# Compact floor-scrubbing robot

**Who needs it and why**
- City facilities departments clean schools, libraries and clinics with few evening staff. They need a small robot that scrubs hard floors, takes up its dirty water and collects small litter.
- They buy by tender. Bids are scored on price and on upkeep by their own cleaners.

**Volume and cost**
- 3,000 a year
- Ex-works cost of €3,000 at most, with tooling spread over five years

**Size and mass**
- At most 600 mm long, 500 mm wide and 700 mm high, to pass between furniture and park in a cleaning cupboard
- At most 50 kg dry

**Performance**
- Scrubbed path of at least 270 mm; litter is also swept from the foot of a wall on one side
- 8 litres of clean water
- 2 hours of cleaning per charge
- At least 0.7 m/s
- Ramps of 1 in 12, up and down, while cleaning
- At most 70 dB(A), as buildings may be occupied

**Safety**
- It stops before stairs, and stops on touching a person or object.
- One emergency stop halts all motion, and the robot then holds on the ramp.
- Staff can push a dead robot clear with 100 N.
- IEC 63327 and ISO 13850 apply.

**Environment**
- Indoors, 5 to 40 °C, with wet floors and detergents
- Water spilt while filling must not reach live parts.

**Upkeep**
- Without tools, cleaners fill, drain and rinse it, empty the litter, and change whatever scrubs and wipes the floor.

**Must fit**
- Charging stations already installed: the robot backs onto two round contacts, 18 mm across, 50 mm apart and 79 mm above the floor.

The designer's answer:

## What the floor and the ramp ask

The dry robot is estimated at 45 kg. Water and litter add 8.4 kg, so it weighs 53.4 × 9.81 = 524 N. A ramp of 1 in 12 pulls it back with 524 × 0.083 = 44 N.

The worst drag is the squeegee's. If its chamber sealed fully, 15 kPa on about 80 cm² would press it down with 120 N. At a friction of 0.5 that is 60 N. The roller adds about 13 N, so the wheels must push with roughly 117 N.

## Fitting a scrubber into 600 mm

| Choice | Taken | Alternative, and why it loses |
|---|---|---|
| Scrubbing tool | Roller, 70 × 300 mm | A 270 mm disc needs 200 mm more length: about 745 mm |
| Wheel drive | 150 mm hub motors | Only 49 mm lies between battery and tyre, too little for a gearmotor with brake across the body |
| Wheel mounting | Sprung swing axle | Rigid wheels lose the floor by 6.6 mm at the ramp's foot |
| Tanks | Side by side | Stacked, the lower tank's lid is buried and can't be rinsed from above |
| Tool lifts | Actuators that only pull | A stiff 200 N actuator could lift the tail, which carries an estimated 56 N when full |
| Frame | Cut plates and posts | A cast or moulded tub needs a large tool, against the cost aim |

From the front come bumper, battery and caster, wheels, litter tray, roller and squeegee. The tanks stand on a shelf above, with the electronics ahead of them. Two omni rollers carry the tail.

## Keeping the wheels on the floor

The caster touches 113 mm ahead of the wheels and the tail rollers 273 mm behind. At the ramp's foot the floor falls 113 × 273 × 0.083 / 386 = 6.6 mm under the wheels; at its crest it rises as much. The 82 mm arms swing 10.5° down and 5° up, which gives 14.8 and 7.2 mm.

Soft springs on separate arms would let the body lean. A 4.76 mm steel beam therefore ties both arms into one axle.

The springs should give about 105 N at each wheel, still to be tested. The wheel's own 3.6 kg adds 35 N, so two tyres press with about 280 N.

- **Drive:** 117 N × 0.075 m / 2 = 4.4 Nm per wheel, against 5 Nm rated and 10 Nm peak.
- **Grip:** 117 / 280 = 0.42, which a wet ramp may not give, least of all at its foot, where the springs slacken. Stronger springs must cure any slip.
- **Parking:** 44 × 0.075 / 2 = 1.6 Nm per wheel, against a spring-applied brake of 6 Nm. The tyres need a grip of 44 / 280 = 0.16.
- **Arm:** with half the weight on a wheel and the arm on its bump stop, the stop takes 262 × 82 / 125 = 172 N. The 15.6 mm left above the axle slot sees 172 × 43 / 1,030 mm³ = 7 MPa in bending. The wheel stands 41 mm outside the arm and twists it with up to 262 × 0.041 = 10.8 Nm, which adds about 7.5 MPa of shear. The alloy's fatigue strength is about 97 MPa.

## Scrubbing and drying

A 3,000 rpm motor of 0.32 Nm drives the roller through a 2:1 toothed belt, giving 0.64 Nm at 1,500 rpm. The deck's weight, about 26 N, asks 26 × 0.5 × 0.035 = 0.46 Nm.

Parallel links keep roller and squeegee level. Each tool rises 25 mm and floats 10 mm up and down. The actuator's eye telescopes in its rod, so the tool rests by its own weight.

Eleven 1 mm jets wet the roller. The squeegee is 370 mm wide, 35 mm more than the roller at each end. Its water climbs to an inlet 432 mm up, which takes 4.2 of the blower's 15 kPa.

The side brush reaches 234 mm from the middle, 26 mm beyond the body's widest cover. It sweeps wall litter towards the roller, which flings it up a rubber ramp into the tray.

## Two tanks, two wall thicknesses

The clean tank's inside plan of about 415 cm² and height of 193 mm hold 8.0 litres. Its wall is 3.5 mm. The recovery tank has 5 mm, because vacuum pushes on its longest side with 0.354 × 0.2 m² × 15 kPa = 1,060 N. Clamped at its edges, that side sees 0.48 × 0.015 × (200 / 5)² = 11.5 MPa, half of HDPE's yield; creep is to be worked out, and may call for ribs.

Rotational moulding keeps tooling low for such hollow shapes. Filler and rinsing hatch both lie under a magnetic service lid.

## Stopping before stairs and people

Stopping from 0.8 m/s in 200 mm means 1.6 m/s², or 85 N: a grip of 0.3. Downhill with the tools raised it is (85 + 44) / 280 = 0.46, so the robot must slow there. Range sensors watch the floor 240 mm ahead of the caster, which leaves 40 mm for reaction. Four cliff sensors back them up only below half speed, where stopping takes 50 mm, as the outer two look down 54 mm ahead of the wheels. The speed near stairs must allow for that.

The laden robot carries 17 J at full speed. Taken up in the bumper's 4 mm, that would be over 4 kN. The bumper is therefore only a last touch switch; lidar, camera and range sensors must slow the robot first. The bumper also needs a soft nose, clear of the range sensors' view, but even 55 mm of it, all the length left, would meet 17 J with at least 17 / 0.055 = 310 N. Its depth and the speed near people must therefore be set together, by what a leg can bear.

The stop button cuts the coils of three relays, for wheels, tools and brakes.

## Pieces and how they are made

| Pieces | Material | Process and its demands |
|---|---|---|
| Chassis, shelf, rails, brackets | Galvanised steel | Laser and brake; bend radius equals thickness |
| Deck and squeegee arms, roller plates, blade strips | Stainless 304 | Laser; arms bent, strips rolled |
| Posts, pivot brackets, deck hood | Aluminium 6063-T6 | Sawn extrusion; constant section |
| Suspension arms | Aluminium 6061-T6 | Sawn and milled bar |
| Outer covers, bumper | PC-ABS | Injection moulding; 3 mm walls |
| Top panel, windows, diffusers | PC | Injection moulding |
| Tanks | HDPE | Rotational moulding; plan corners of 14 mm or more, 7.5 mm at the sump |
| Squeegee carrier | PA6-GF30 | Injection moulding; ribs beside the four long blade screws |
| Turret | Aluminium A380 | Die casting; drafted walls |
| Litter tray, belt guard | ABS | Injection moulding |
| Brush hub, tank lids | PP | Injection moulding |
| Pins | Stainless 304 | Cold heading |
| Roller shaft, idler stub | Stainless 303 | Turning |
| Blades; tank gaskets | Natural rubber; EPDM | Die cutting |

Motors, battery, pump, valve, blower, sensors, caster and brushes are bought. Bearings and belt have catalogue sizes, which helps the tender's spares list.

## Wires and hoses

Eight harnesses pass through one slot in the shelf and are tied to a comb below it. The side panels carry no wires, so they pull off. The suction hose has a corrugated length that stretches with the squeegee.

## Building and servicing it

Lifts, deck and squeegee hang under the shelf. The chassis, with its running gear, bolts on below. The battery enters from underneath, and its hatch carries the caster; floor load presses that hatch against the chassis rather than pulling on its screws. Boards, tanks and covers follow.

For the roller, a cleaner pulls off the right panel, undoes four thumb screws on the tail guard and two on the roller's door, and draws it out sideways. The litter tray has one thumb screw. Thumb screws also hold the squeegee and its blades.

The side brush pulls down by hand, as only a magnet in its hub holds it on the motor's shaft. A socket screw would need a key, and a thumb screw would need fingers in the 22 mm under the brush. That gap just lets the hub drop off its 20 mm of shaft. Glue wouldn't hold on polypropylene, so the magnet is pressed in from below, up to a shoulder that takes the pull. Epoxy varnish covers its wet face. Whether it holds when a cord catches the brush is to be tested.

## Check against the brief

- **Size:** met, about 545 × 442 × 620 mm over contacts, side brush and turret.
- **Dry mass:** met on the 45 kg estimate.
- **Scrubbed path:** met, 300 mm. Wall litter is swept on the right; the roller itself ends 58 mm inside the widest cover.
- **Clean water:** not surely met. The tank holds 8.0 litres as drawn, with none spare for its wall's tolerance, and up to 0.6 litres lies below the top of the outlet strainer and may stay behind. It needs a lower strainer and more room. The recovery tank's sensor trips at about 6.9 litres, so it may need draining first.
- **Two hours:** to be tested. The 768 Wh pack allows 384 W. Everything but the wheels takes about 360 W at full rating, before the roller motor's losses, and the wheels up to 73 N × 0.8 m/s = 58 W more on the flat, so the controller must run blower and roller at least 34 W below it.
- **Speed:** met, π × 0.15 m × 102 rpm = 0.8 m/s.
- **Ramp:** wheel travel not surely met. Driving forward, only about half a millimetre is left at the crest, which the rubber bump stop's tolerance can use up, so a shorter stop must be worked out; in reverse, with the caster swung round, it falls about 0.8 mm short, so the controller has the robot cross each crest nose first. Torque and wet grip are to be tested: at full vacuum, 4.4 Nm of the rated 5 Nm would leave little for rolling resistance and the squeegee's own weight. On ramps the controller halves the vacuum, which takes 30 N off the drag, for 87 × 0.075 / 2 = 3.3 Nm per wheel and a grip of 87 / 280 = 0.31, though more at the foot. That leaves 7.5 − 4.2 = 3.3 kPa to pick up water, so drying there is to be tested too.
- **Noise:** to be tested. The exhaust has a muffler, but the blower stands on steel spacers, with foam only as its seal. Above 70 dB(A) it needs rubber mounts.
- **Stairs:** to be tested on wet floors. Near stairs on its map the robot runs at a third of full speed, which asks a ninth of the grip over the same distance, and never backs towards them: the tail's cliff sensor looks down only about 12 mm past the rollers.
- **Touch:** missed in part. The bumper senses contact at the nose; the wings, sides and tail have no switch. These need strips that stop the robot when pressed, joined by contacts that part when a cleaner takes a cover off. The charging contacts reach only 1 mm past the tail, so they must be lengthened beyond its strip, which takes that much from the nose's 55 mm.
- **Emergency stop and holding:** circuit provided and brake torque met; wet grip, ISO 13850 and IEC 63327 to be tested. The relays alone would leave the lidar's small rotor turning. Its motor's peak of 0.005 Nm gives only 0.005 / 0.02 = 0.25 N at the rim, which hurts nobody, so the computer halts it through its speed wire when the button is pressed.
- **Pushing by hand:** to be tested. Each brake has a release lever behind its side panel.
- **Temperature and detergents:** to be tested.
- **Spilt water:** to be tested. The cable slot has a collar, but the covers' seams and top panel aren't sealed, so the boards are coated with acrylic varnish, their sockets masked. Those sockets still need a drip roof.
- **Upkeep without tools:** met for filling, draining and rinsing both tanks, litter, roller, side brush and squeegee blades. The clean tank has no drain cock, and through the jets its 8 litres would take 8 / 0.3 = 27 minutes. A siphon hose with a squeeze bulb therefore comes in the box. It goes in through the filler, and the tank's floor stands about 260 mm up, high enough to run out into a bucket.
- **Charging station:** sizes met, with contacts 18 mm across, 50 mm apart and 79 mm up. Docking awaits the longer contacts, and the buyer must tell the stations' voltage and polarity.
- **Cost:** not costed. Parts, labour and tooling over 15,000 robots must be added up against €3,000 before release. Cut-sheet frame, standard profile and rotationally moulded tanks serve it.

Two points stay open. The squeegee rides on its blades alone, without gauge wheels, and may streak in tight turns. So that nobody slips, the controller shuts the water valve before each one; if water still stays behind, gauge wheels must be added. The bumper's travel leaves an open slot of 4.6 mm, measured along the travel, beside each wing. A soft lip must keep fingers out.

## People and stairs not yet safe enough

The model that follows lacks the soft nose, the touch strips with their parting contacts, the soft lips beside the wings, the longer charging contacts, the shorter bump stops, the roomier clean tank with its lower strainer, the drip roof and the siphon hose. The robot can't be released until these and its speed near people are worked out, and until it has been tested before stairs on wet floors.

design.py (build123d, millimetres) builds the pieces and their assembly, and ends with product, the parts list, where each made piece names the folder of its shop programs. Its other words: bodies: what moves as one, the first standing still; joins: how the copies of a body hold; joints: a tree, each at 0 in the pose drawn; stops: copies that meet at the end of a range; loops: pins that close a linkage; couples: gears, screws, belts and cables; rolls: how it runs on the floor; springs: their two ends; order: each copy with the way it comes from, and how far; show: about six seconds of the product at work; along: threaded on before the wire is fixed; bends: pressed aside as the other moves; yearly: how many are made in a year; spec: the ratings, loads, sizes and flows of such a product; drives: what moves each axis; tools: tool points with their payload; harnesses: wires and cables with their ends, holds and runs, cut to length. Part 1 of 4:

FILE: design.py
"""Compact autonomous floor scrubber. The robot faces -y; its own right side is -x."""

import functools
import math
from collections import namedtuple

from build123d import *


CUT, COMMON = Mode.SUBTRACT, Mode.INTERSECT
SIDES = (-1, 1)  # right, left
UP, DOWN, FORE, AFT, RIGHT, LEFT = (0, 0, 1), (0, 0, -1), (0, -1, 0), (0, 1, 0), (-1, 0, 0), (1, 0, 0)
FAR = 700

# ---- Skin. A plan is eight tangent arcs: nose, flanks, tail and four corners.
Plan = namedtuple("Plan", "half front rear front_r rear_r flank_r nose_r tail_r widest")
BODY = Plan(185, -242, 226, 85, 105, 2000, 450, 260, 0)
CROWN = Plan(154, -221, 150, 87, 110, 1150, 440, 530, 26)
APRON = Plan(205, -278, 60, 80, 60, 450, 600, 600, -150)
WALL = 3
INSIDE_R, ROOT_R = WALL / 2, 1  # in the mouldings' inside corners, and at the roots of their lugs and ribs
SHUT_OFF = math.tan(math.radians(3))  # the lean of edges at which a mould's halves shut on each other
GAP = 0.6  # half of a seam
SLOPE = 13
RISE = math.tan(math.radians(SLOPE))
SEAM_Z, TOP_Z = 442, 541  # the sloping seam and top face, at y = 0
PANEL_T = 3
CARRIER_Z = TOP_Z - PANEL_T / math.cos(math.radians(SLOPE))
TOP = Plane.XY.offset(TOP_Z).rotated((SLOPE, 0, 0))
SHOULDER_ROWS = [(0, 0), (0.1, 0.05), (0.22, 0.23), (0.38, 0.47), (0.58, 0.72), (0.8, 0.9), (1, 1)]  # share of the height, share of the way from BODY to CROWN
FRONT_SEAM_Y, REAR_SEAM_Y, LID_SEAM_Y = -42, 130, 104
FRONT_HEM_Z, SIDE_HEM_Z = 128, 32
HEM_KNEE_Y, HEM_FALL = -160, 5  # on the flanks the front shell's hem falls with the wings, by so many degrees for the mould's shut-off
RECESS_W, RECESS_H, RECESS_Z, RECESS_BACK_Y, LINER_T = 136, 53, 448, -178, 2.5
STRIP_Y, STRIP_Z, STRIP_L, STRIP_W = 29, 278, 250, 8
STRIP_SCREWS, STRIP_BOARD_X, STRIP_SEAT_X, STRIP_STANDOFF_L = 266, 171.5, 180.5, 4
SCREEN_Y, SCREEN_W, SCREEN_H = -115, 154, 80
STOP_AT, BUTTON_AT, STATUS_AT = (-89, 97), (-38, -10), (10, -14)
STATUS_L, STATUS_W = 72, 13
TURRET_Y, TURRET_Z, TURRET_W, TURRET_T = 103, 582, 70, 2.5
CAP_W, CAP_H, TURRET_POSTS = 57, 38, 42
SHOULDER_GATE_Y, SHOULDER_GATE_D = -12, 6  # from the turret's axis, under the lidar
BUMPER_SEAM, BUMPER_SEAM_ANGLE, BUMPER_POST_X, BUMPER_TRAVEL = (152, -205), 40, 168, 4
WINDOW_X, WINDOW_Z, WINDOW_W, WINDOW_H = 115, 82, 44, 24
BUMPER_ROWS = [(55, 129), (40, 127), (4, 116), (3, 102), (10, 99), (10, 66), (0, 63), (0, 46), (14, 43), (55, 40)]  # inset from APRON, height
WING_ROWS = [(55, 132), (22, 126), (2, 114), (2, 66), (0, 62), (0, 46), (14, 43), (55, 40)]
POD_X, POD_Y, TAIL_Y, TAIL_R, POD_LOW, POD_TOP = 208, 132, 266, 300, 27, 108
POD_SCREW, WING_SCREW = (149, 205), (203.6, -178, 56)

# ---- Frame
PLATE, T, THIN = 4.76, 2.66, 1.9  # sheet gauges
CHASSIS_Z, SHELF_Z, RAIL_Z = 70, 250, 375  # undersides
CHASSIS_TOP, SHELF_TOP, RAIL_TOP = CHASSIS_Z + PLATE, SHELF_Z + PLATE, RAIL_Z + T
FRAME_INSET, CHEEK_X, CHEEK_W, CHEEK_SCREWS = 9, 88, 42, 24
LOWER_POSTS, UPPER_POSTS = [(102, -168)], [(135, -175), (163, 56)]
FRONT_LUGS = [(98, -211, SHELF_TOP), (120, -204, RAIL_TOP)]
CATCHES, CATCH_MAGNET_Z, CATCH_PEG_Z = [(172.5, y, z) for z in (SHELF_TOP, RAIL_TOP) for y in (-28, 80)], 13, 27
MAGNET_D, MAGNET_T, TOP_MAGNETS, KEEPER_T = 10, 3, [(110, -150), (120, 55)], 1
WING_LUG, WING_BOSS_X, BUMPER_LUG, BUMPER_LUG_W = (180, -122), 196.5, (45, -249), 50
U_NUT_T, U_NUT_HOLE = 0.5, 5
POD_LUG = (*POD_SCREW, POD_TOP - 2 * WALL - U_NUT_T)
LUG_W, POST_CORE, POST_THREAD = 16, 4.2, 15
STAY_X, STAY_Y, STAY_W, REAR_WELLS_Z, MAGNET_Z, LID_PEG_X = 140, 134, 25, (300, 450), 493, 6
LEG_X, TAIL_ROLLER_Y, TAIL_ROLLER_D = 62, 243, 32
CONTACT_X, CONTACT_Y, CONTACT_Z, CONTACT_L, CONTACT_H = 25, 228, 79, 20, 26
BATTERY_W, BATTERY_Y, BATTERY_PLAY, HATCH_SCREWS = 150, (-190, -12), 1, [(83, -172), (52, -3.5)]
PAD_T, PAD_SQUEEZE, PAD_W, TANK_STRAP_W = 5, 1.5, 19, 30
PAD_H = PAD_T - PAD_SQUEEZE
PACK_Y, PACK_Z, HATCH_Z = (BATTERY_Y[0] + PAD_H, BATTERY_Y[1] - PAD_H), (CHASSIS_Z, SHELF_Z - PAD_H), CHASSIS_Z - PLATE

# ---- Running gear
WHEEL_D, WHEEL_W, WHEEL_X, AXLE_Y, AXLE_D, AXLE_FLATS = 150, 44, 146, -30, 14, 10
AXLE_Z = WHEEL_D / 2
ARM_X, ARM_BAR, ARM_REACH, ARM_ENDS, BEAM_SCREWS, GLAND_R = 104.7, 25.4, 82, (-12, 150), 12, 34
ARM_BUMP, ARM_DROOP = 5, 10.5
AXLE_SLOT_W, AXLE_SLOT_H, CLAMP_PITCH = 14.1, 9.8, 30
PIVOT_Y, PIVOT_Z = AXLE_Y - ARM_REACH, AXLE_Z + AXLE_FLATS / 2 - AXLE_SLOT_H + ARM_BAR / 2
PIVOT_HALF, PIVOT_EAR, PIVOT_H = ARM_BAR / 2 + 1.25, 3.5, 30
SPRING_Y, SPRING_D, SPRING_WIRE, SPRING_L, SPRING_SEAT_D, SPRING_SEAT_H = 13, 22, 2, 56.6, 22.6, 3
SPRING_Z = PIVOT_Z + ARM_BAR / 2 - SPRING_SEAT_H
DROOP_Z = 43
CASTER_Y, CASTER_D, CASTER_TRAIL, CASTER_PLATE_T = -160, 50, 17, 3.5
PIN_D, BUSH_D, CLIP_D, CLIP_T, PIN_PLAY = 8, 10, 7, 0.9, 0.5

# ---- Bumper slide
GLIDE_T, GUIDE_H, GUIDES, SLIDER_FLANGE_Y, SEAT_PEG_D = 1.6, 7.2, [(72, -226), (54, -200)], -222, 5.5
SLIDER_Z = CHASSIS_TOP + GLIDE_T + 0.05
BUMPER_SPRING_X, BUMPER_SPRING_Z, SEAT_T, BUMPER_SPRING_D, BUMPER_SPRING_WIRE = 28, 89, 1.5, 10, 0.8
BUMPER_SPRING_Y = (SLIDER_FLANGE_Y + SEAT_T, BATTERY_Y[0] - T - SEAT_T)
SWITCH_AT, RANGE_AT = (76, -203), (115, -229)
CLIFF_AT, TAIL_CLIFF_Y = [(-180, -84), (0, -210), (180, -84)], 254.5  # outside each tyre, ahead of the caster and behind the tail rollers

# ---- Side brush
BRUSH_X, BRUSH_Y, BRUSH_R, BRUSH_TILT, TUFTS = -143, -191, 91, 5, 16
BRUSH_BEND_Y = -142
BRUSH = Pos(BRUSH_X, BRUSH_Y, CHASSIS_TOP + (BRUSH_Y - BRUSH_BEND_Y) * math.tan(math.radians(BRUSH_TILT))) * Rot(BRUSH_TILT, 0, 0)

# ---- The two lifts, each a parallelogram and a lead-screw actuator
LIFTS = {"deck": 10, "squeegee": 106}  # y of the fixed pins
LIFT_PINS_Z, LINK_L = (124, 158), 70
LIFT_RAISE, LIFT_FLOAT = 25, 10  # up from the floor; and up or down at work
LINK_DROP = (LIFT_RAISE - LIFT_FLOAT) / 2
LINK_ANGLE, LINK_SWING = (math.degrees(math.asin(drop / LINK_L)) for drop in (LINK_DROP, LINK_DROP + LIFT_FLOAT))
LINK_RUN = LINK_L * math.cos(math.radians(LINK_ANGLE))
ROD_RUN, ROD_D, EYE_D, EYE_NECK = LINK_L * (1 + math.cos(math.radians(LINK_SWING))) / 2, 18, 14, 35
LOW_PINS_Z = [z - LINK_DROP for z in LIFT_PINS_Z]
HANGER_X, LINK_X, ACTUATOR_H = 30, 28.6, 68

# ---- Brush deck and squeegee
ROLLER_Y, ROLLER_D, ROLLER_L = 130, 70, 300
ROLLER_Z = ROLLER_D / 2
DECK_X = (-ROLLER_L / 2 - 1, ROLLER_L / 2 + 1)
HOOD_FRONT, HOOD_BACK, HOOD_TOP, DOOR_PORTS, TRAY_PORT = -80, 41, 76, [(33, 64), (35.5, 14)], (-71, 81)  # y from the roller's axis
MOTOR_Y, MOTOR_Z, BELT_SETTING = 108, 102.9, 3
BELT_ANGLE = math.degrees(math.atan2(MOTOR_Z - ROLLER_Z, MOTOR_Y - ROLLER_Y))
BELT_X, BELT_W, BELT_T, PULLEY_D = DECK_X[1] + 5.2, 9, 1.6, {"roller": 37.4, "motor": 18.3}  # HTD 3M, 40 and 20 teeth
BELT_GUARD_H, BELT_GUARD_T, BELT_GUARD_EARS = 15.5, 1.8, [(88, 33), (146, 81)]
SPRAY_X, SPRAY_Y, SPRAY_Z, SPRAY_D, SPRAY_R, SPRAY_TOP = -142, ROLLER_Y - 26, 65, 6.35, 13, 98
SPRAY_END, SPRAY_HOLES, SPRAY_WALL, SPRAY_JET = DECK_X[1] + T, range(-115, 116, 23), 0.9, 1
TRAY_Y, TRAY_Z, TRAY_SILL, TRAY_T, TRAY_MOUTH = (ROLLER_Y - 73.5, ROLLER_Y - 38), (15, 72), 30, 2.5, 284
SQUEEGEE_Y, SQUEEGEE_L, SQUEEGEE_W, SQUEEGEE_TOP, CARRIER_LOW, CARRIER_T, CARRIER_SCREW = 205, 370, 28, 34, 10, 2.5, (85, -4)
FRONT_BOW, REAR_BOW = (1200, -SQUEEGEE_W / 2), (550, SQUEEGEE_W / 2)  # the crescent's two faces: radius, and y in the middle
FRONT_BLADE_T, REAR_BLADE_T, BLADE_H, BLADE_STRIP_H = 2, 3, 31, 18
BLADE_SCREWS, BLADE_SCREW_Z = (3.5, 10.5, 17.5), 22  # degrees along the rear face, to each side

# ---- Water and air
TANK_FRONT, TANK_HALF, TANK_H = -135, 147, 200
CLEAN_PLAN = [(-TANK_HALF, TANK_FRONT), (-3, TANK_FRONT), (-3, 156), (-46, 156), (-46, 215), (-90, 203, 60), (-126, 186), (-126, 130), (-TANK_HALF, 109)]  # 8 litres; both hoses run in its notch
RECOVERY_PLAN = [(0, TANK_FRONT), (TANK_HALF, TANK_FRONT), (TANK_HALF, 109), (126, 130), (126, 186), (65, 211, 100), (0, 219)]  # 6.9 litres up to its sensor, 7.7 up to the float
CLEAN_WALL, RECOVERY_WALL = 3.5, 5  # the recovery tank bears 15 kPa of vacuum
GROMMET_WALL, GROMMET_FLANGE, GROMMET_L = 2.5, 2, 8
TANK_Z = SHELF_TOP + PAD_H
TANK_TOP = TANK_Z + TANK_H
STRAPS_Y, PADS_X, HEAD_WELL_X = (-100, -2), (-68, 68), 115
HEAD_Z = TANK_TOP + PAD_H + T
FILLER_AT, FILLER_D, NECK_TOP = (-86, 160), 50, TANK_TOP + 20
SUMP_AT, SUMP_W, SUMP_Z, DRAIN_Z, DRAIN_D = (92, 128), 44, 211, 233, 18
HATCH_AT, HATCH_D, HATCH_ANGLE, HATCH_SCREW_R = (58, 151), 88, -40, 56
BLOWER_AT, BLOWER_SCREWS, CAGE_HOLE_D, CAGE_NECK_D, TANK_LID_W = (80, 57), 68, 48, 26, 84
GASKET_T, FOAM_T, FAN_H, FAN_EAR, SPACER_L, LID_NUT_D = 2, 4, 32, 4.8, 30, 6
INSERT_D, KNURL_BITE = 5, 0.2  # the hole of a heat-set insert is this much under its knurl
TANK_LID_Z = TANK_TOP + GASKET_T - 0.3
BLOWER_Z = TANK_LID_Z + WALL + SPACER_L + FAN_EAR - FAN_H
HOSE_BORE, INLET_Y, INLET_Z, ELBOW_X = 25, 184, 432, -28
EXHAUST_AT, EXHAUST_D, MUFFLER_L = (-23, 218, 474), 34, 60
LEVEL_AT, LEVEL_D = [(-119, 279), (119, 420)], 12
WATER_X, WATER_Z, OUTLET_D = -124, 228, 16
OUTLET_AT, PUMP_AT, VALVE_AT = (WATER_X, -112), (WATER_X, 58), (WATER_X, 134)

# ---- Electrics
BOX_Y, BOX_HALF, BOX_TOP, STANDOFF_L, BOARD_T = -138, 103, 418, 8, 1.6
BOARDS = {"Power board": (0, 303, 190, 74), "Motion board": (-39, 378, 112, 70), "Cleaning board": (58, 378, 74, 70)}  # x, z, width, height
BOARD_HOLE_INSET, FUSE_POSTS = 5, [(0, 8.5), (2, -32)]
PACK_LEADS_AT, PACK_LEADS_PITCH, PACK_LEAD_HOLE = (-30, -21), 14, 4.4
DRIVER_AT, CABLE_WAY_W, CABLE_WAY_Y, WAY_LINER_T, MOUNT_H = (128, -95), 164, (-212, -175), 2, 4
SPEAKER_Z = RECESS_Z - 17
COMB_Z = SHELF_Z - 13
COMB_TEETH = {"Tools": -70, "Right nose": -53, "Battery": -35, "Bus": -15, "Left nose": 8, "Charge": 32, "Roller": 51, "Wheel supply": 70}
SCREEN_T, SCREEN_SCREWS, COMPUTER_SCREWS = 6, (150, 84), (112, 50)
LIGHT_BOARD, LIGHT_BRACKET_X = (STRIP_SCREWS + 10, 14), STRIP_BOARD_X - BOARD_T - STRIP_STANDOFF_L
SOCKETS = {  # on bought units, in their own coordinates: plug, mouth, the way out, the way of the row, and the opening's sizes
    "Wheel driver": {"power": ("XT60", (24, -55, -16), FORE, LEFT, (15.9, 8.6, 8)), "brake": ("JST XH 2", (6, -55, -16), FORE, LEFT, (7.7, 6.1, 5)), "can": ("JST PH 3", (-7, -55, -16), FORE, LEFT, (8.2, 4.9, 4.5)),
                     "left": ("Micro-Fit 2x6", (16, 55, -16), AFT, LEFT, (19.3, 7.3, 6)), "right": ("Micro-Fit 2x6", (-14, 55, -16), AFT, LEFT, (19.3, 7.3, 6))},
    "Battery": {"power": ("XT90", (-BATTERY_W / 2, -45, 207), RIGHT, UP, (21.4, 10.4, 10)), "can": ("JST PH 4", (-BATTERY_W / 2, -70, 190), RIGHT, UP, (10.2, 4.9, 4.5))},
    "Computer": {"power": ("JST XH 2", (10, -35, -12), FORE, LEFT, (7.7, 6.1, 5)), "link": ("JST GH 3", (-12, -35, -12), FORE, LEFT, (5.4, 4.6, 3)),
                 "lidar": ("JST GH 4", (0, 35, -12), AFT, LEFT, (6.6, 4.6, 3)), "screen": ("JST GH 15", (-30, 35, -12), AFT, LEFT, (20.4, 4.6, 3)),
                 "camera": ("USB-C", (48, 0, -12), LEFT, AFT, (9, 3.4, 6.5)), "sound": ("JST GH 2", (28, -35, -12), FORE, LEFT, (4.2, 4.6, 3)),
                 "status": ("JST SH 3", (30, 35, -12), AFT, LEFT, (4.4, 3.2, 2.5))},
    "Screen": {"video": ("JST GH 15", (-58, 0, 0), DOWN, AFT, (20.4, 4.6, 3))},
    "Depth camera": {"usb": ("USB-C", (42, 0, 0), AFT, LEFT, (9, 3.4, 6.5))},
    "Lidar": {"data": ("JST GH 4", (0, 0, 0), DOWN, LEFT, (6.6, 4.6, 3))},
}
POWER_PINS = {"XT60": (3.5, 7.2), "XT90": (4.5, 10.9)}  # diameter and pitch
PINOUT = {  # the nets of each plug on the boards, from pin 1 on
    "power link": "+12V +5V GND GND STOP RUN LOGIC24 START WHEEL_ON CLEAN_ON GND",
    "cleaning link": "GND DECK_UP DECK_DOWN WIPE_UP WIPE_DOWN ROLLER_FG BLOWER_FG ROLLER_PWM BLOWER_PWM BRUSH_ON PUMP_ON VALVE_ON DECK_AMPS WIPE_AMPS BRUSH_AMPS",
    "tools": "DECK_A DECK_B WIPE_A WIPE_B BRUSH_A BRUSH_B AUX24 PUMP AUX24 VALVE",
    "blower": "BLOWER24 GND BLOWER_PWM BLOWER_FG", "roller": "ROLLER24 GND ROLLER_PWM ROLLER_FG",
    "right nose": "BUMP_R GND +5V GND SCL2 SDA2 +5V GND CLIFF1",
    "left nose": "BUMP_L GND +5V GND SCL1 SDA1 +5V GND CLIFF2 +5V GND CLIFF3", "tail": "+5V GND CLIFF4", "brake": "GND BRAKE24",
    "right side": "+12V LIGHT_R +5V GND LEVEL_R", "left side": "+12V LIGHT_L +5V GND LEVEL_L", "light": "+12V LIGHT",
    "head": "LOGIC24 GND TX RX GND +12V STOP WAKE GND",
    "bus": "CANH CANL WAKE GND CANH CANL GND",
}


# ---- Features used throughout. Each adds to, or cuts from, the part being built.
def block(x, y, z, mode=Mode.ADD):
    """A box between two values on each axis."""
    add(Solid.make_box(*(abs(b - a) for a, b in (x, y, z)), Plane((min(x), min(y), min(z)))), mode=mode)


def rod(at, way, d, length, mode=Mode.ADD, draft=0):
    """A cylinder from a point; with draft it narrows as it goes."""
    plane, tip = Plane(at, z_dir=way), d / 2 - length * math.tan(math.radians(draft))
    add(Solid.make_cone(d / 2, tip, length, plane) if draft else Solid.make_cylinder(d / 2, length, plane), mode=mode)


def turned(points, mode=Mode.ADD):
    """Revolves a half section of (radius, z) points about z."""
    revolve(Face(Wire.make_polygon([(r, 0, z) for r, z in points])), Axis.Z, mode=mode)


def figure(points, r=0):
    """A polygon in the xy plane with rounded corners; a third number is that corner's own radius."""
    face = Face(Wire.make_polygon([p[:2] for p in points]))
    for p in points:
        if radius := p[2] if len(p) > 2 else r:
            face = face.fillet_2d(radius, [face.vertices().sort_by_distance((*p[:2], 0))[0]])
    return face if face.normal_at().Z > 0 else -face


def oblong(w, h, r, at=(0, 0)):
    return figure([(at[0] + i * w / 2, at[1] + j * h / 2) for i, j in ((-1, -1), (1, -1), (1, 1), (-1, 1))], r)


def shrunk(face, inset):
    """A figure in the xy plane, made smaller all round."""
    face = Face(face.outer_wire().offset_2d(-inset)) if inset else face
    return face if face.normal_at().Z > 0 else -face


def across(face, x0, x1, mode=Mode.ADD):
    """Extrudes a (y, z) figure along x."""
    extrude(Plane.YZ.offset(x0) * face, x1 - x0, dir=LEFT, mode=mode)


def lengthwise(face, y0, y1, mode=Mode.ADD):
    """Extrudes an (x, z) figure along y."""
    extrude(Plane.XZ.offset(-y0) * face, y1 - y0, dir=AFT, mode=mode)


def upright(face, z0, z1, mode=Mode.ADD, draft=0):
    """Extrudes an (x, y) figure from z0 to z1; with draft it narrows as it goes."""
    extrude(Pos(0, 0, z0) * (face if z1 > z0 else -face), abs(z1 - z0), taper=draft, mode=mode)


def bent(points, t):
    """The section of a bent sheet. The points are the corners of one face and the metal lies to their left; inside radii are t."""
    p = [Vector(*q) for q in points]
    ways = [(b - a).normalized() for a, b in zip(p, p[1:])]
    near, far = [], []
    for q, a, b in zip(p, ways[:1] + ways, ways + ways[-1:]):
        turn = a.cross(b).Z
        other = q + Vector(-(a + b).Y, (a + b).X) * (t / (1 + a.dot(b)))
        radii = (0, 0) if abs(turn) < 1e-6 else (2 * t, t) if turn > 0 else (t, 2 * t)
        near.append((q.X, q.Y, radii[0]))
        far.append((other.X, other.Y, radii[1]))
    return figure(near + far[::-1])


def both(*points):
    """Each point on the right side, then on the left."""
    return [(s * p[0], *p[1:]) for s in SIDES for p in points]


def polar(r, degrees, at=(0, 0)):
    return at[0] + r * math.cos(math.radians(degrees)), at[1] + r * math.sin(math.radians(degrees))


def plan_arcs(plan):
    """Centre, radius, first and last angle of each arc of a plan, anticlockwise from the nose."""
    flank, nose, tail = Vector(plan.half - plan.flank_r, plan.widest), Vector(0, plan.front + plan.nose_r), Vector(0, plan.rear - plan.tail_r)

    def corner(end, end_r, r, side):
        d, u = (end - flank).length, (end - flank).normalized()
        a = ((plan.flank_r - r) ** 2 - (end_r - r) ** 2 + d * d) / (2 * d)
        return flank + u * a + Vector(-u.Y, u.X) * side * math.sqrt((plan.flank_r - r) ** 2 - a * a)

    fore, aft = corner(nose, plan.nose_r, plan.front_r, -1), corner(tail, plan.tail_r, plan.rear_r, 1)
    a, b, c, d = (math.degrees(math.atan2(v.Y, v.X)) for v in (fore - nose, fore - flank, aft - flank, aft - tail))
    left = [((fore.X, fore.Y), plan.front_r, a, b), ((flank.X, flank.Y), plan.flank_r, b, c), ((aft.X, aft.Y), plan.rear_r, c, d)]
    right = [((-x, y), r, 180 - last, 180 - first) for (x, y), r, first, last in left[::-1]]
    return [((0, nose.Y), plan.nose_r, -180 - a, a), *left, ((0, tail.Y), plan.tail_r, d, 180 - d), *right]


def outline(plan, inset=0):
    return Face(Wire([Edge.make_three_point_arc(*(polar(r - inset, t, at) for t in (a, (a + b) / 2, b))) for at, r, a, b in plan_arcs(plan)]))


def under_slope(z, y0=-FAR / 2, y1=FAR / 2, low=0):
    """The (y, z) figure below the sloping plane that passes y = 0 at height z."""
    return figure([(y0, low), (y1, low), (y1, z + RISE * y1), (y0, z + RISE * y0)])


@functools.cache
def shoulder_skin(inset=0):
    """The lofted shoulder, from the seam to the carrier; an inset one runs past both."""
    sections = []
    for height, share in SHOULDER_ROWS:
        plan = Plan(*(a + (b - a) * share for a, b in zip(BODY, CROWN)))
        lean = 0.15 * inset * (0 < height < 0.7)
        plan = plan._replace(half=plan.half - lean, rear=plan.rear - 4 * lean)
        z = SEAM_Z + GAP + height * (CARRIER_Z - SEAM_Z - GAP) + bool(inset) * ((height == 1) - (height == 0))
        sections.append(outline(plan, inset).outer_wire().transform_geometry(Matrix([[1, 0, 0, 0], [0, 1, 0, 0], [0, RISE, 1, z], [0, 0, 0, 1]])))
    return Solid.make_loft(sections)


@functools.cache
def apron_skin(wing, inset=0):
    """The section of the bumper, or of the left wing, swept along the arcs of APRON."""
    rows, radii = (WING_ROWS, (0, 30, 14, 6, 6, 6, 0, 0)) if wing else (BUMPER_ROWS, (0, 0, 11, 4, 1, 1, 6, 6, 0, 0))
    section = shrunk(figure([(*row, r) for row, r in zip(rows, radii)]), inset)
    arcs, parts = plan_arcs(APRON), []
    for at, r, a, b in arcs[1:3] if wing else (arcs[7], *arcs[:2]):
        plane = Plane(polar(r, a, at), x_dir=polar(-1, a), z_dir=polar(1, a + 90))
        parts.append(Solid.revolve(plane * section, b - a, Axis(at, UP)))
    return parts[0].fuse(*parts[1:])


def nose_sector(shift):
    """The (x, y) figure ahead of the bumper's two slanting seams, moved aft by shift."""
    (x0, y0), (x1, y1) = polar(-60, -BUMPER_SEAM_ANGLE, BUMPER_SEAM), polar(200, -BUMPER_SEAM_ANGLE, BUMPER_SEAM)
    return figure([(-x1, y1 + shift), (x1, y1 + shift), (x0, y0 + shift), (-x0, y0 + shift)])


def tail_skin(inset=0):
    """The tail guard as a solid; an inset one is open below."""
    with BuildPart() as skin:
        with BuildSketch(Plane.XY.offset(POD_LOW - inset)) as plan:
            with Locations((0, TAIL_Y - TAIL_R)):
                Circle(TAIL_R - inset)
            add(oblong(2 * (POD_X - inset), 200, 0, (0, POD_Y + inset + 100)), mode=COMMON)
            fillet(plan.vertices().group_by(Axis.Y)[-1], 45 - inset)
            fillet(plan.vertices().group_by(Axis.Y)[0], 16 - inset)
        extrude(amount=POD_TOP - POD_LOW, taper=1.5)
        fillet(skin.edges().group_by(Axis.Z)[-1], 5 - inset)
    return skin.part


def grid(w, h, at=(0, 0)):
    return [(at[0] + i * w / 2, at[1] + j * h / 2) for i in SIDES for j in SIDES]


def facing(at, way):
    """The place at a point with its z along a direction."""
    return Plane(at, z_dir=way).location


def spot(place, *point):
    return tuple((place * Pos(*point)).position)


def half_turn(side):
    return Rot(0, 0, 90 - 90 * side)


def board_holes(name):
    return grid(*(size - 2 * BOARD_HOLE_INSET for size in BOARDS[name][2:])) + FUSE_POSTS * (name == "Power board")


def along_bow(bow, degrees, out):
    """The place at the blade screws' height that stands out from a face of the squeegee, with its z aft."""
    r, y = bow
    return facing((*polar(r + out, 90 - degrees, (0, y - r)), BLADE_SCREW_Z), polar(1, 90 - degrees))


# ---- Where each copy stands. Pieces that aren't listed have the product's origin as their own.
HEAD = TOP.location
SCREEN = HEAD * Pos(0, SCREEN_Y, -PANEL_T - SCREEN_T)
ARMS = [Pos(s * ARM_X, PIVOT_Y, PIVOT_Z) for s in SIDES]
WHEELS = [Plane((s * WHEEL_X, AXLE_Y, AXLE_Z), x_dir=UP, z_dir=(s, 0, 0)).location for s in SIDES]
LINKS = [Pos(0, y, z) * Rot(-LINK_ANGLE, 0, 0) for y in LIFTS.values() for z in LIFT_PINS_Z]
LINK_EYES = [spot(link, 0, y, 0)[1:] for link in LINKS for y in (0, LINK_L)]
STRIPS = [Plane((s * STRIP_BOARD_X, STRIP_Y, STRIP_Z), x_dir=UP, z_dir=(s, 0, 0)).location for s in SIDES]
SWITCHES = [Pos(x, y, CHASSIS_TOP) for x, y in both(SWITCH_AT)]
DRIVE_END = Pos(DECK_X[1], ROLLER_Y, ROLLER_Z) * Rot(0, 90, 0)
IDLER_END = Pos(DECK_X[0], ROLLER_Y, ROLLER_Z) * Rot(0, 90, 0)
MOTOR_END = Pos(DECK_X[1], MOTOR_Y, MOTOR_Z) * Rot(0, 90, 0)
BEARINGS = [DRIVE_END * Pos(0, 0, z) for z in (-14, -7)]
SQUEEGEE, HATCH = Pos(0, SQUEEGEE_Y), Pos(*HATCH_AT) * Rot(0, 0, HATCH_ANGLE)
POST_X, POST_Y = LOWER_POSTS[0]
PORTS = {  # on the tanks' outer faces, z outward
    "level": [facing((x, TANK_FRONT, z), FORE) for x, z in LEVEL_AT], "outlet": [facing((*OUTLET_AT, TANK_Z), DOWN)],
    "inlet": [facing((0, INLET_Y, INLET_Z), RIGHT)], "drain": [facing((SUMP_AT[0], SUMP_AT[1] + SUMP_W / 2, DRAIN_Z), AFT)],
}
BELT_MID = BELT_X + BELT_W / 2 - DECK_X[1]
TIE_MOUNTS = {  # what each is stuck to; its place, the way that the bundle runs and the way that it faces
    **{name: ("Shelf-1", Plane((x, y, SHELF_Z), way, DOWN)) for name, x, y, way in (("hub 1", 0, 52, LEFT), ("hub 2", 72, 52, LEFT), ("tools 1", -96, -85, AFT), ("tools 3", -70, 105, AFT))},
    **{name: ("Lower post-1", Plane((-POST_X + 10 * s, POST_Y, z), AFT, (s, 0, 0))) for name, s, z in (("tools post", -1, 205), ("battery", 1, 207), ("pack", 1, 188))},
    "bus": ("Lower post-2", Plane((POST_X, POST_Y - 10, 238), LEFT, FORE)),
    **{f"{name} {k}": (on, Plane((x, y, z), AFT, LEFT)) for name, z in (("charge", 188), ("roller", 206))
       for k, (on, x, y) in enumerate((("Lower post-2", POST_X + 10, POST_Y), ("Cheek-2", CHEEK_X, SPRING_Y)), 1)},
    **{f"charge {k}": ("Left tail leg-1", Plane((LEG_X, y, z), way, RIGHT)) for k, y, z, way in ((3, 160, 190, AFT), (4, 195, 135, DOWN))},
    **{name: (f"Cheek-{k}", Plane((s * CHEEK_X, SPRING_Y, z), AFT, (s, 0, 0))) for name, k, s, z in (("right hub", 1, -1, 170), ("left hub", 2, 1, 170), ("tools 2", 1, -1, 232))},
    **{f"nose {k}": (f"Lower post-{k}", Plane((s * POST_X, POST_Y - 10, 155), UP, FORE)) for k, s in enumerate(SIDES, 1)},
    **{f"cliff {k}": ("Chassis-1", Plane((s * CLIFF_AT[2][0], -148, CHASSIS_TOP), AFT, UP)) for k, s in enumerate(SIDES, 1)},
    **{f"rail {k}{n}": (f"Side rail-{k}", Plane((s * 156, y, RAIL_TOP), AFT, UP)) for k, s in enumerate(SIDES, 1) for n, y in (("a", -135), ("b", -55))},
    **{f"strap {k}": (f"Tank strap-{k}", Plane((135, y, HEAD_Z), AFT, UP)) for k, y in enumerate(STRAPS_Y, 1)},
    "head": ("Screen bracket-1", Plane(spot(SCREEN, -73, -22, -WALL - THIN), TOP.y_dir, -TOP.z_dir)),
    **{name: ("Shoulder shell-1", Plane(spot(HEAD, x, y, -PANEL_T - WALL), TOP.y_dir, -TOP.z_dir)) for name, x, y in (("buttons", -75, -35), ("stop", -80, 45), ("lidar", 0, 40))},
}
PLACES = {
    "Tie mount": [plane.location for _, plane in TIE_MOUNTS.values()],
    "Lower post": [Pos(x, y, CHASSIS_TOP) for x, y in both(*LOWER_POSTS)],
    "Upper post": [Pos(x, y, SHELF_TOP) for x, y in both(*UPPER_POSTS)],
    "Side rail": [Pos(0, 0, RAIL_Z + T / 2) * Rot(0, 90 - 90 * s, 0) for s in SIDES],
    "Cheek": [Pos(s * CHEEK_X, SPRING_Y) * half_turn(s) for s in SIDES],
    "Spring bracket": [Pos(s * CHEEK_X, SPRING_Y) * half_turn(s) for s in SIDES],
    "Rear stay": [Pos(s * STAY_X, STAY_Y) for s in SIDES],
    "Battery stop": [Pos(0, y, CHASSIS_TOP) * half_turn(s) for s, y in zip(SIDES, BATTERY_Y)],
    "Tank strap": [Pos(0, y) for y in STRAPS_Y],
    "Pad": [*(Pos(0, y, SHELF_Z - PAD_T) for y in (-150, -45)), *(Pos(x, y, SHELF_TOP) for x in PADS_X for y in (-85, 169)), *(Pos(x, y, TANK_TOP - PAD_SQUEEZE) for x in PADS_X for y in STRAPS_Y),
            *(Plane((0, y, CHASSIS_TOP + 13), LEFT, way).location for y, way in zip(BATTERY_Y, (AFT, FORE)))],
    "Pivot bracket": ARMS, "Suspension arm": ARMS,
    "Pivot pin": [facing((s * (ARM_X + PIVOT_HALF + PIVOT_EAR), PIVOT_Y, PIVOT_Z), (s, 0, 0)) for s in SIDES],
    "Axle clamp": [Pos(s * ARM_X, AXLE_Y, AXLE_Z - AXLE_FLATS / 2 - PLATE) for s in SIDES],
    "Hub motor stator": WHEELS, "Hub motor rotor": WHEELS, "Tyre": WHEELS,
    "Suspension spring": [Pos(s * ARM_X, SPRING_Y, SPRING_Z) for s in SIDES],
    "Bump stop": [Pos(s * ARM_X, SPRING_Y, SPRING_Z + SPRING_L) for s in SIDES],
    "Droop stop": [facing((s * ARM_X, SPRING_Y, DROOP_Z), DOWN) for s in SIDES],
    "Axle beam": [Plane.XZ.offset(-PIVOT_Y - ARM_ENDS[1] - PLATE).location * Pos(0, PIVOT_Z)],
    "Caster plate": [Pos(0, CASTER_Y, HATCH_Z)], "Caster fork": [Pos(0, CASTER_Y, HATCH_Z)],
    "Caster wheel": [facing((0, CASTER_Y + CASTER_TRAIL, CASTER_D / 2), LEFT)],
    "Tail roller": [facing((s * LEG_X, TAIL_ROLLER_Y, TAIL_ROLLER_D / 2), (-s, 0, 0)) for s in SIDES],
    "Tail roller axle": [facing((s * LEG_X, TAIL_ROLLER_Y, TAIL_ROLLER_D / 2), (-s, 0, 0)) for s in SIDES],
    "Axle nut": [facing((s * (LEG_X + T), TAIL_ROLLER_Y, TAIL_ROLLER_D / 2), (s, 0, 0)) for s in SIDES],
    "Glide washer": [Pos(x, y, CHASSIS_TOP) for x, y in both(*GUIDES)],
    "Guide bush": [Pos(x, y, CHASSIS_TOP) for x, y in both(*GUIDES)],
    "Spring seat": [facing((s * BUMPER_SPRING_X, y, BUMPER_SPRING_Z), way) for y, way in zip(BUMPER_SPRING_Y, (AFT, FORE)) for s in SIDES],
    "Bumper spring": [facing((s * BUMPER_SPRING_X, BUMPER_SPRING_Y[0], BUMPER_SPRING_Z), AFT) for s in SIDES],
    "Bumper switch": SWITCHES, "Bumper switch lever": SWITCHES,
    "Range sensor": [Pos(x, y, CHASSIS_TOP) for x, y in both(RANGE_AT)],
    "Cliff sensor": [*(Pos(x, y, CHASSIS_TOP) * Rot(0, 0, 0 if x else 90) for x, y in CLIFF_AT), Pos(0, TAIL_CLIFF_Y, CONTACT_Z - CONTACT_H / 2) * Rot(0, 0, 90)],
    "Wing bracket": [Pos(s * WING_BOSS_X, WING_SCREW[1]) * half_turn(s) for s in SIDES], "U-nut": [Pos(x, y, POD_TOP - WALL) for x, y in both(POD_SCREW)],
    "Brush gearmotor": [BRUSH], "Brush gearmotor shaft": [BRUSH], "Brush hub": [BRUSH], "Bristle ring": [BRUSH], "Felt seal": [BRUSH * Pos(0, 0, -6.5)],
    "Lift hanger": [Pos(s * HANGER_X, y) * half_turn(s) for y in LIFTS.values() for s in SIDES],
    "Lift link": LINKS,
    "Link pin": [facing((HANGER_X + T, y, z), LEFT) for y, z in LINK_EYES],
    "Bush": [*(facing((s * LINK_X, y, z), (s, 0, 0)) for y, z in LINK_EYES for s in SIDES), *(arm * facing((s * ARM_BAR / 2, 0, 0), (s, 0, 0)) for arm in ARMS for s in SIDES)],
    "E-clip": [*(facing((-HANGER_X - T - PIN_PLAY, y, z), RIGHT) for y, z in LINK_EYES), *(facing((s * (ARM_X - PIVOT_HALF - PIVOT_EAR - PIN_PLAY - CLIP_T / 2) + CLIP_T / 2, PIVOT_Y, PIVOT_Z), RIGHT) for s in SIDES)],
    "Lift actuator": [Pos(0, y + ROD_RUN, SHELF_Z) for y in LIFTS.values()],
    **{f"Lift actuator {part}": [Pos(0, y + ROD_RUN, LOW_PINS_Z[1]) for y in LIFTS.values()] for part in ("rod", "eye")},
    "Bearing housing": [DRIVE_END], "Roller shaft": [DRIVE_END], "Roller pulley": [DRIVE_END], "Shaft seal": [DRIVE_END * Pos(0, 0, -19)],
    "Bearing outer ring": BEARINGS, "Bearing inner ring": BEARINGS,
    "Roller brush": [IDLER_END], "Idler stub": [IDLER_END], "Idler seal": [IDLER_END * Pos(0, 0, 1.5)],
    "Idler bearing outer ring": [IDLER_END * Pos(0, 0, 7.5)], "Idler bearing inner ring": [IDLER_END * Pos(0, 0, 7.5)],
    "Roller motor": [MOTOR_END], "Roller motor shaft": [MOTOR_END], "Motor pulley": [MOTOR_END],
    "Set screw": [DRIVE_END * facing((-7.5, 0, BELT_MID), RIGHT), MOTOR_END * facing((-6, 0, BELT_MID), RIGHT)],
    "Spray grommet": [Pos(SPRAY_X, SPRAY_Y, HOOD_TOP)], "Spray elbow": [Pos(SPRAY_X, SPRAY_Y, SPRAY_TOP)], "Spray plug": [facing((SPRAY_END, SPRAY_Y, SPRAY_Z), LEFT)],
    **{name: [SQUEEGEE] for name in ("Squeegee carrier", "Front blade", "Rear blade", "Front blade strip", "Rear blade strip")},
    "Insert": [SQUEEGEE * Pos(x, y, SQUEEGEE_TOP) for x, y in both(CARRIER_SCREW)],
    "Hose clip": [Pos(ELBOW_X, INLET_Y, INLET_Z - 36), facing((BLOWER_AT[0] - 63, BLOWER_AT[1], BLOWER_Z + FAN_H / 2), LEFT), Pos(0, -MUFFLER_L - 8) * facing(EXHAUST_AT, FORE)],
    "Filler cap": [Pos(*FILLER_AT, NECK_TOP) * Rot(0, 0, 150)], "Outlet strainer": [Pos(*OUTLET_AT, TANK_Z - GROMMET_FLANGE)],
    "Inlet elbow": [Pos(-GROMMET_FLANGE, INLET_Y, INLET_Z) * Rot(0, 0, 90)], "Drain cock": [PORTS["drain"][0] * Pos(0, 0, GROMMET_FLANGE)],
    "Level sensor": [at * Pos(0, 0, GROMMET_FLANGE) for at in PORTS["level"]],
    **{f"{port.title()} grommet": spots for port, spots in PORTS.items()},
    "Tank gasket": [Pos(*BLOWER_AT, TANK_TOP)], "Tank lid": [Pos(*BLOWER_AT, TANK_LID_Z)], "Float cage": [Pos(*BLOWER_AT, TANK_LID_Z)],
    "Float ball": [Pos(*BLOWER_AT, TANK_LID_Z - 60)], "Blower seal": [Pos(*BLOWER_AT, TANK_LID_Z + WALL)],
    "Blower": [Pos(*BLOWER_AT, BLOWER_Z)], "Blower clamp ring": [Pos(*BLOWER_AT, BLOWER_Z + FAN_H)],
    "Muffler": [facing(EXHAUST_AT, FORE)], "Hatch gasket": [HATCH * Pos(0, 0, TANK_TOP)], "Hatch lid": [HATCH * Pos(0, 0, TANK_LID_Z)],
    "Blind insert": [*(Pos(x, y, TANK_TOP) for x, y in grid(BLOWER_SCREWS, BLOWER_SCREWS, BLOWER_AT)), *(HATCH * Pos(s * HATCH_SCREW_R, 0, TANK_TOP) for s in SIDES)],
    "Blower spacer": [Pos(x, y, TANK_LID_Z + WALL) for x, y in grid(BLOWER_SCREWS, BLOWER_SCREWS, BLOWER_AT)],
    "Water pump": [Pos(*PUMP_AT, SHELF_Z)], "Water valve": [Pos(*VALVE_AT, SHELF_Z)],
    "Wheel driver": [Pos(*DRIVER_AT, SHELF_Z)], "Charging contacts": [Pos(0, CONTACT_Y, CONTACT_Z)],
    **{name: [Pos(x, BOX_Y - STANDOFF_L, z) * Rot(90, 0, 0)] for name, (x, z, _, _) in BOARDS.items()},
    "Standoff": [facing((x + u, BOX_Y, z + v), FORE) for name, (x, z, _, _) in BOARDS.items() for u, v in board_holes(name)],
    "Light diffuser": [at * Pos(0, 0, STRIP_SEAT_X - STRIP_BOARD_X) for at in STRIPS], "Light board": [at * Pos(0, 0, -BOARD_T) for at in STRIPS],
    **{f"{level} light bracket": [Pos(s * LIGHT_BRACKET_X, STRIP_Y) * half_turn(s) for s in SIDES] for level in ("Lower", "Upper")},
    "Light standoff": [facing((s * LIGHT_BRACKET_X, STRIP_Y, STRIP_Z + end * STRIP_SCREWS / 2), (s, 0, 0)) for end in SIDES for s in SIDES],
    "Panel catch": [Pos(s * x, y, z) * half_turn(s) for s in SIDES for x, y, z in CATCHES],
    "Magnet": [*(facing((s * STAY_X - LID_PEG_X, STAY_Y + T, MAGNET_Z), AFT) for s in SIDES), *(facing((s * x, y, z + CATCH_MAGNET_Z), (s, 0, 0)) for s in SIDES for x, y, z in CATCHES),
               *(HEAD * Pos(x, y, -PANEL_T - MAGNET_T) for x, y in both(*TOP_MAGNETS)), BRUSH * Pos(0, 0, -26 - MAGNET_T)],
    "Keeper washer": [HEAD * Pos(x, y, -PANEL_T) for x, y in both(*TOP_MAGNETS)],
    "Top panel": [HEAD], "Status window": [HEAD * Pos(*STATUS_AT, -PANEL_T)], "Status light": [HEAD * Pos(*STATUS_AT, -PANEL_T - WALL)],
    "Stop button": [HEAD * Pos(*STOP_AT, -PANEL_T)], "Stop button nut": [HEAD * Pos(*STOP_AT, -PANEL_T - WALL)],
    "Power button": [HEAD * Pos(*BUTTON_AT, -PANEL_T)], "Power button nut": [HEAD * Pos(*BUTTON_AT, -PANEL_T - WALL)],
    "Screen": [SCREEN], "Screen bracket": [SCREEN * Pos(0, 0, -WALL - THIN)], "Computer": [SCREEN * Pos(0, 0, -WALL - THIN)],
    "Depth camera": [Pos(0, RECESS_BACK_Y, RECESS_Z + 6)], "Speaker": [Plane((0, RECESS_BACK_Y + WALL, SPEAKER_Z), LEFT, AFT).location],
    **{name: [Pos(0, TURRET_Y, TURRET_Z)] for name in ("Turret base", "Turret cap", "Lidar", "Lidar rotor")},
}

# ---- Screws: the kind, and each one's place (under its head, z toward the head). Machine and set screws come with a nylon locking patch
FIXINGS = {
    "caster": ("Screw M5x8", [facing((x, y, HATCH_Z - CASTER_PLATE_T), DOWN) for x, y in grid(50, 50, (0, CASTER_Y))]),
    "battery hatch": ("Screw M5x10", [facing((x, y, HATCH_Z), DOWN) for x, y in both(*HATCH_SCREWS)]),
    "lower post foot": ("Screw M5x16", [facing((x, y, CHASSIS_Z), DOWN) for x, y in both(*LOWER_POSTS)]),
    "lower post head": ("Screw M5x16", [Pos(x, y, SHELF_TOP) for x, y in both(*LOWER_POSTS)]),
    "upper post foot": ("Screw M5x16", [facing((x, y, SHELF_Z), DOWN) for x, y in both(*UPPER_POSTS)]),
    "upper post head": ("Screw M5x16", [Pos(x, y, RAIL_TOP) for x, y in both(*UPPER_POSTS)]),
    "cheek foot": ("Screw M5x8", [at * Pos(-15, s * CHEEK_SCREWS / 2, CHASSIS_TOP + T) for at in PLACES["Cheek"] for s in SIDES]),
    "cheek head": ("Screw M4x10", [at * Pos(13, s * CHEEK_SCREWS / 2, SHELF_TOP) for at in PLACES["Cheek"] for s in SIDES]),
    "spring bracket": ("Screw M4x8", [facing((s * (CHEEK_X - T), SPRING_Y + dy, 118), (-s, 0, 0)) for s in SIDES for dy in (-8, 8)]),
    "pivot bracket": ("Screw M5x35", [Pos(x, y, CHASSIS_TOP + PIVOT_H) for x, y in both((ARM_X - 10, PIVOT_Y - 29), (ARM_X + 10, PIVOT_Y - 29))]),
    "axle clamp": ("Screw M6x16", [at * facing((0, s * CLAMP_PITCH / 2, 0), DOWN) for at in PLACES["Axle clamp"] for s in SIDES]),
    "axle beam": ("Screw M5x16", [at * facing((s * BEAM_SCREWS / 2, ARM_ENDS[1] + PLATE, 0), AFT) for at in ARMS for s in SIDES]),
    "battery stop": ("Screw M4x6", [at * Pos(s * 28, 14, T) for at in PLACES["Battery stop"] for s in SIDES]),
    "guide": ("Screw M4x12", [at * Pos(0, 0, GUIDE_H) for at in PLACES["Guide bush"]]),
    "bumper switch": ("Screw M2.5x10", [at * Pos(s * 4.75, 2, 6.4) for at in SWITCHES for s in SIDES]),
    "range sensor": ("Screw M3x6", [at * Pos(s * 16, 0, 3) for at in PLACES["Range sensor"] for s in SIDES]),
    "cliff sensor": ("Screw M3x6", [at * Pos(0, s * 11, 3) for at in PLACES["Cliff sensor"] for s in SIDES]),
    "brush bracket": ("Screw M4x8", [Pos(BRUSH_X + s * 11, BRUSH_BEND_Y + 17, CHASSIS_TOP + T) for s in SIDES]),
    "brush motor": ("Screw M3x8", [BRUSH * facing((x, y, 0), DOWN) for x, y in grid(28, 38, (0, 8))]),
    "hanger": ("Screw M4x10", [at * Pos(13, s * 11, SHELF_TOP) for at in PLACES["Lift hanger"] for s in SIDES]),
    "actuator": ("Screw M4x10", [at * Pos(s * 14, 0, PLATE) for at in PLACES["Lift actuator"] for s in SIDES]),
    "tail leg": ("Screw M4x10", [Pos(x, y, SHELF_TOP) for x, y in both((LEG_X - 13, 152), (LEG_X - 13, 186))]),
    "contacts": ("Screw M4x12", [facing((s * (LEG_X + T), CONTACT_Y + 12, CONTACT_Z + z), (s, 0, 0)) for s in SIDES for z in (-7, 7)]),
    "tail sensor plate": ("Screw M3x8", [facing((s * 11, CONTACT_Y + CONTACT_L / 2, CONTACT_Z - CONTACT_H / 2 - T), DOWN) for s in SIDES]),
    "drive plate": ("Screw M4x10", [facing((DECK_X[1] + T, ROLLER_Y + y, z), LEFT) for y, z in (TRAY_PORT, *DOOR_PORTS)]),
    "belt guard": ("Screw M3x6", [facing((DECK_X[1] + T + WALL, y, z), LEFT) for y, z in BELT_GUARD_EARS]),
    "idler door": ("Thumb screw M4x10", [facing((DECK_X[0] - T, ROLLER_Y + y, z), RIGHT) for y, z in DOOR_PORTS]),
    "idler stub": ("Screw M4x8", [IDLER_END * facing((0, 0, -T), DOWN)]),
    "bearing housing": ("Screw M3x8", [DRIVE_END * Pos(*polar(17.5, a), T) for a in (60, 180, 300)]),
    "roller motor": ("Screw M3x6", [MOTOR_END * Pos(x, y, T) for x, y in grid(31, 31)]),  # NEMA 17 face
    "deck arm": ("Screw M4x8", [Pos(x, ROLLER_Y + y, HOOD_TOP + T) for x, y in both((17, -15), (17, 6))]),
    "tray": ("Thumb screw M4x10", [facing((DECK_X[0] - WALL, ROLLER_Y + TRAY_PORT[0], TRAY_PORT[1]), RIGHT)]),
    **{name: (kind, [SQUEEGEE * along_bow(REAR_BOW, s * a, REAR_BLADE_T + THIN) for s in SIDES for a in angles])
       for name, kind, angles in (("blades", "Thumb screw M4x40", BLADE_SCREWS[:2]), ("blade tips", "Thumb screw M4x25", BLADE_SCREWS[2:]))},
    "squeegee arm": ("Thumb screw M4x10", [at * Pos(0, 0, T) for at in PLACES["Insert"]]),
    "pump": ("Screw M4x8", [at * facing((s * 20, 0, -3), DOWN) for at in PLACES["Water pump"] for s in SIDES]),
    "valve": ("Screw M3x12", [at * Pos(0, s * 8, PLATE) for at in PLACES["Water valve"] for s in SIDES]),
    "wheel driver": ("Screw M4x10", [Pos(x, y, SHELF_TOP) for x, y in grid(60, 96, DRIVER_AT)]),
    "comb": ("Screw M3x6", [facing((s * 42, CABLE_WAY_Y[0] - 11, SHELF_Z - THIN), DOWN) for s in SIDES]),
    "stay": ("Screw M4x8", [at * Pos(s * 6, 15, SHELF_TOP + T) for at in PLACES["Rear stay"] for s in SIDES]),
    "box": ("Screw M4x6", [Pos(s * 75, BOX_Y - 14, SHELF_TOP + THIN) for s in SIDES]),
    "boards": ("Screw M3x6", [at * Pos(0, 0, STANDOFF_L + BOARD_T) for at in PLACES["Standoff"]]),
    "tank strap": ("Screw M4x8", [Pos(s * 163, y, RAIL_TOP + T) for s in SIDES for y in STRAPS_Y]),
    "hatch lid": ("Thumb screw M4x12", [HATCH * Pos(s * HATCH_SCREW_R, 0, TANK_LID_Z + WALL) for s in SIDES]),
    "blower": ("Screw M4x12", [Pos(x, y, BLOWER_Z + FAN_H + T) for x, y in grid(BLOWER_SCREWS, BLOWER_SCREWS, BLOWER_AT)]),
    "shell on shelf": ("Screw M4x8", [Pos(x, y, z + WALL) for x, y, z in both(FRONT_LUGS[0])]),
    "shell on rail": ("Screw M4x8", [Pos(x, y, z + WALL) for x, y, z in both(FRONT_LUGS[1])]),
    "catch on shelf": ("Screw M4x8", [Pos(s * (x - 15), y, z + T) for s in SIDES for x, y, z in CATCHES[:2]]),
    "catch on rail": ("Screw M4x8", [Pos(s * (x - 15), y, z + T) for s in SIDES for x, y, z in CATCHES[2:]]),
    "pods": ("Thumb screw M4x10", [Pos(x, y, POD_TOP) for x, y in both(POD_SCREW)]),
    "light on shelf": ("Screw M4x6", [at * facing((-9.5, 0, SHELF_Z - THIN), DOWN) for at in PLACES["Lower light bracket"]]),
    "light on rail": ("Screw M4x8", [at * Pos(-9.5, 0, RAIL_TOP + THIN) for at in PLACES["Upper light bracket"]]),
    "light board": ("Screw M3x6", [at * Pos(s * STRIP_SCREWS / 2, 0) for at in STRIPS for s in SIDES]),
    "rear cover": ("Screw M4x8", [facing((s * STAY_X, STAY_Y + T + WALL, z), AFT) for s in SIDES for z in REAR_WELLS_Z]),
    "tail guard": ("Thumb screw M4x10", [Pos(x, y, POD_TOP) for x, y in both((LEG_X - 13, 240))]),
    "wing bracket": ("Screw M4x8", [at * facing((-16, 0, CHASSIS_Z - T), DOWN) for at in PLACES["Wing bracket"]]),

    "wing": ("Screw M4x8", [facing((x, y, CHASSIS_Z - WALL), DOWN) for x, y in both(WING_LUG)]),
    "wing side": ("Screw M4x12", [facing(at, (s, 0, 0)) for s, at in zip(SIDES, both(WING_SCREW))]),
    "bumper": ("Screw M4x8", [facing((x, y, SLIDER_Z - WALL), DOWN) for x, y in both(BUMPER_LUG)]),
    "head": ("Screw M4x8", [Pos(s * HEAD_WELL_X, y, HEAD_Z + WALL) for y in STRAPS_Y for s in SIDES]),
    "screen": ("Screw M3x8", [SCREEN * facing((x, y, -WALL - THIN), DOWN) for x, y in grid(*SCREEN_SCREWS)]),
    "computer": ("Screw M3x6", [SCREEN * facing((x, y, -WALL - THIN - 3), DOWN) for x, y in grid(*COMPUTER_SCREWS)]),
    "camera": ("Screw M3x8", [at * facing((s * 22.5, WALL, 0), AFT) for at in PLACES["Depth camera"] for s in SIDES]),
    "lidar": ("Screw M3x12", [facing((s * 13, TURRET_Y, TURRET_Z - TURRET_T - WALL), DOWN) for s in SIDES]),
    "turret": ("Screw M3x12", [facing((x, y, TURRET_Z - TURRET_T - WALL), DOWN) for x, y in grid(TURRET_POSTS, TURRET_POSTS, (0, TURRET_Y))]),
}
CLINCHED = {  # fixings into thin sheet: the depth from the screw's head to its clinch nut, and the copies that carry the nuts
    "cheek head": (PLATE + T, ["Cheek-1", "Cheek-2"]), "spring bracket": (2 * T, ["Spring bracket-1", "Spring bracket-2"]),
    "hanger": (PLATE + T, [f"Lift hanger-{k}" for k in (1, 2, 3, 4)]),
    "tail leg": (PLATE + T, ["Right tail leg-1", "Left tail leg-1"]), "tail guard": (WALL + T, ["Right tail leg-1", "Left tail leg-1"]),
    **{fixing: (grip + T, ["Side rail-1", "Side rail-2"]) for fixing, grip in (("tank strap", T), ("shell on rail", WALL), ("catch on rail", T), ("light on rail", THIN))},
    "wing side": (WING_SCREW[0] - WING_BOSS_X + T, ["Wing bracket-1", "Wing bracket-2"]),
    "rear cover": (WALL + T, ["Rear stay-1", "Rear stay-2"]), "bumper": (WALL + T, ["Bumper slider-1"]),
    "head": (WALL + T, ["Tank strap-1", "Tank strap-2"]), "computer": (3 + THIN, ["Screen bracket-1"]),
}
CLINCH = {3: (4.2, 6.3, 1.5), 4: (5.4, 7.9, 2)}  # shank, body and height
NUTS = {3: [], 4: [(f"Spring bracket-{k}", at * Pos(0, 0, T)) for k, at in enumerate(PLACES["Bump stop"], 1)]}
CLEARANCE = {2.5: 2.9, 3: 3.4, 4: 4.5, 5: 5.5, 6: 6.6}
PITCH = {2.5: 0.45, 3: 0.5, 4: 0.7, 5: 0.8, 6: 1}


def places(piece):
    return PLACES.get(piece) or [at for kind, spots in FIXINGS.values() if kind == piece for at in spots] or [Location()]


def screw_size(kind):
    return [float(v) for v in kind.split()[-1].lstrip("M").split("x")]


for fixing, (depth, sheets) in CLINCHED.items():
    kind, spots = FIXINGS[fixing]
    NUTS[screw_size(kind)[0]] += [(sheets[k * len(sheets) // len(spots)], at * facing((0, 0, -depth), DOWN)) for k, at in enumerate(spots)]
PLACES.update({f"Clinch nut M{d}": [at for _, at in found] for d, found in NUTS.items()})


def screw_lines(fixing, piece=None):
    """Each screw of a fixing as its point and the way that it goes in, in a piece's own coordinates."""
    planes = [Plane(places(piece)[0].inverse() * at) for at in FIXINGS[fixing][1]]
    return [(p.origin, -p.z_dir) for p in planes]


def screw_holes(piece=None, clear=(), tapped=(), nutted=(), past=1.5):
    """Clearance holes, tapped holes and clinch nuts' holes for the named fixings."""
    for fixing in (*clear, *tapped, *nutted):
        d, length = screw_size(FIXINGS[fixing][0])
        bore = d if fixing in tapped else CLINCH[d][0] if fixing in nutted else CLEARANCE[d]
        add([Solid.make_cylinder(bore / 2, length + past, Plane(at, z_dir=way)) for at, way in screw_lines(fixing, piece)], mode=CUT)


def mirrored(part):
    with BuildPart() as other:
        add(part.mirror(Plane.YZ))
    return other.part


def sockets(piece):
    for plug, at, out, row, (w, h, depth) in SOCKETS[piece].values():
        extrude(Plane(at, x_dir=row, z_dir=out) * oblong(w, h, 0), -depth, mode=CUT)
        if plug in POWER_PINS:
            d, pitch = POWER_PINS[plug]
            for s in SIDES:
                rod(Vector(at) + Vector(row) * s * pitch / 2 - Vector(out) * depth, out, d, depth - 0.5)


# ---- Covers
def body_wall(side_view, x0=-FAR):
    """The upright wall of the body, trimmed to a (y, z) figure."""
    upright(outline(BODY) - outline(BODY, WALL), 0, FAR)
    across(side_view, x0, FAR, COMMON)


def lug(at, way, limit, width=LUG_W, root=ROOT_R):
    """A drafted lug from a screw's place out to a cover's wall"""
    tip, thin = Vector(at) + Vector(0, 0, WALL / 2) - Vector(way) * 7, WALL - 0.3
    tongue = Solid.extrude_taper(Plane(tip, x_dir=UP, z_dir=way) * oblong(thin, width, 0), Vector(way) * 50, -0.55)
    add(tongue & Solid.extrude(limit, (0, 0, FAR)))
    fillet(edges(Select.NEW), root)


def finger_notch():
    edge = FRONT_SEAM_Y - 2
    return [(edge, 258), (edge - 5, 266), (edge - 5, 308), (edge, 316)]


def front_shell_side():
    """The front shell's (y, z) figure."""
    nose, edge = BODY.front - 10, FRONT_SEAM_Y - 2
    hem = [(nose, FRONT_HEM_Z + 1), (HEM_KNEE_Y, FRONT_HEM_Z), (edge, FRONT_HEM_Z - (edge - HEM_KNEE_Y) * math.tan(math.radians(HEM_FALL)))]
    return figure([*hem, *finger_notch(), (edge, SEAM_Z - GAP + RISE * edge), (nose, SEAM_Z - GAP + RISE * nose)])
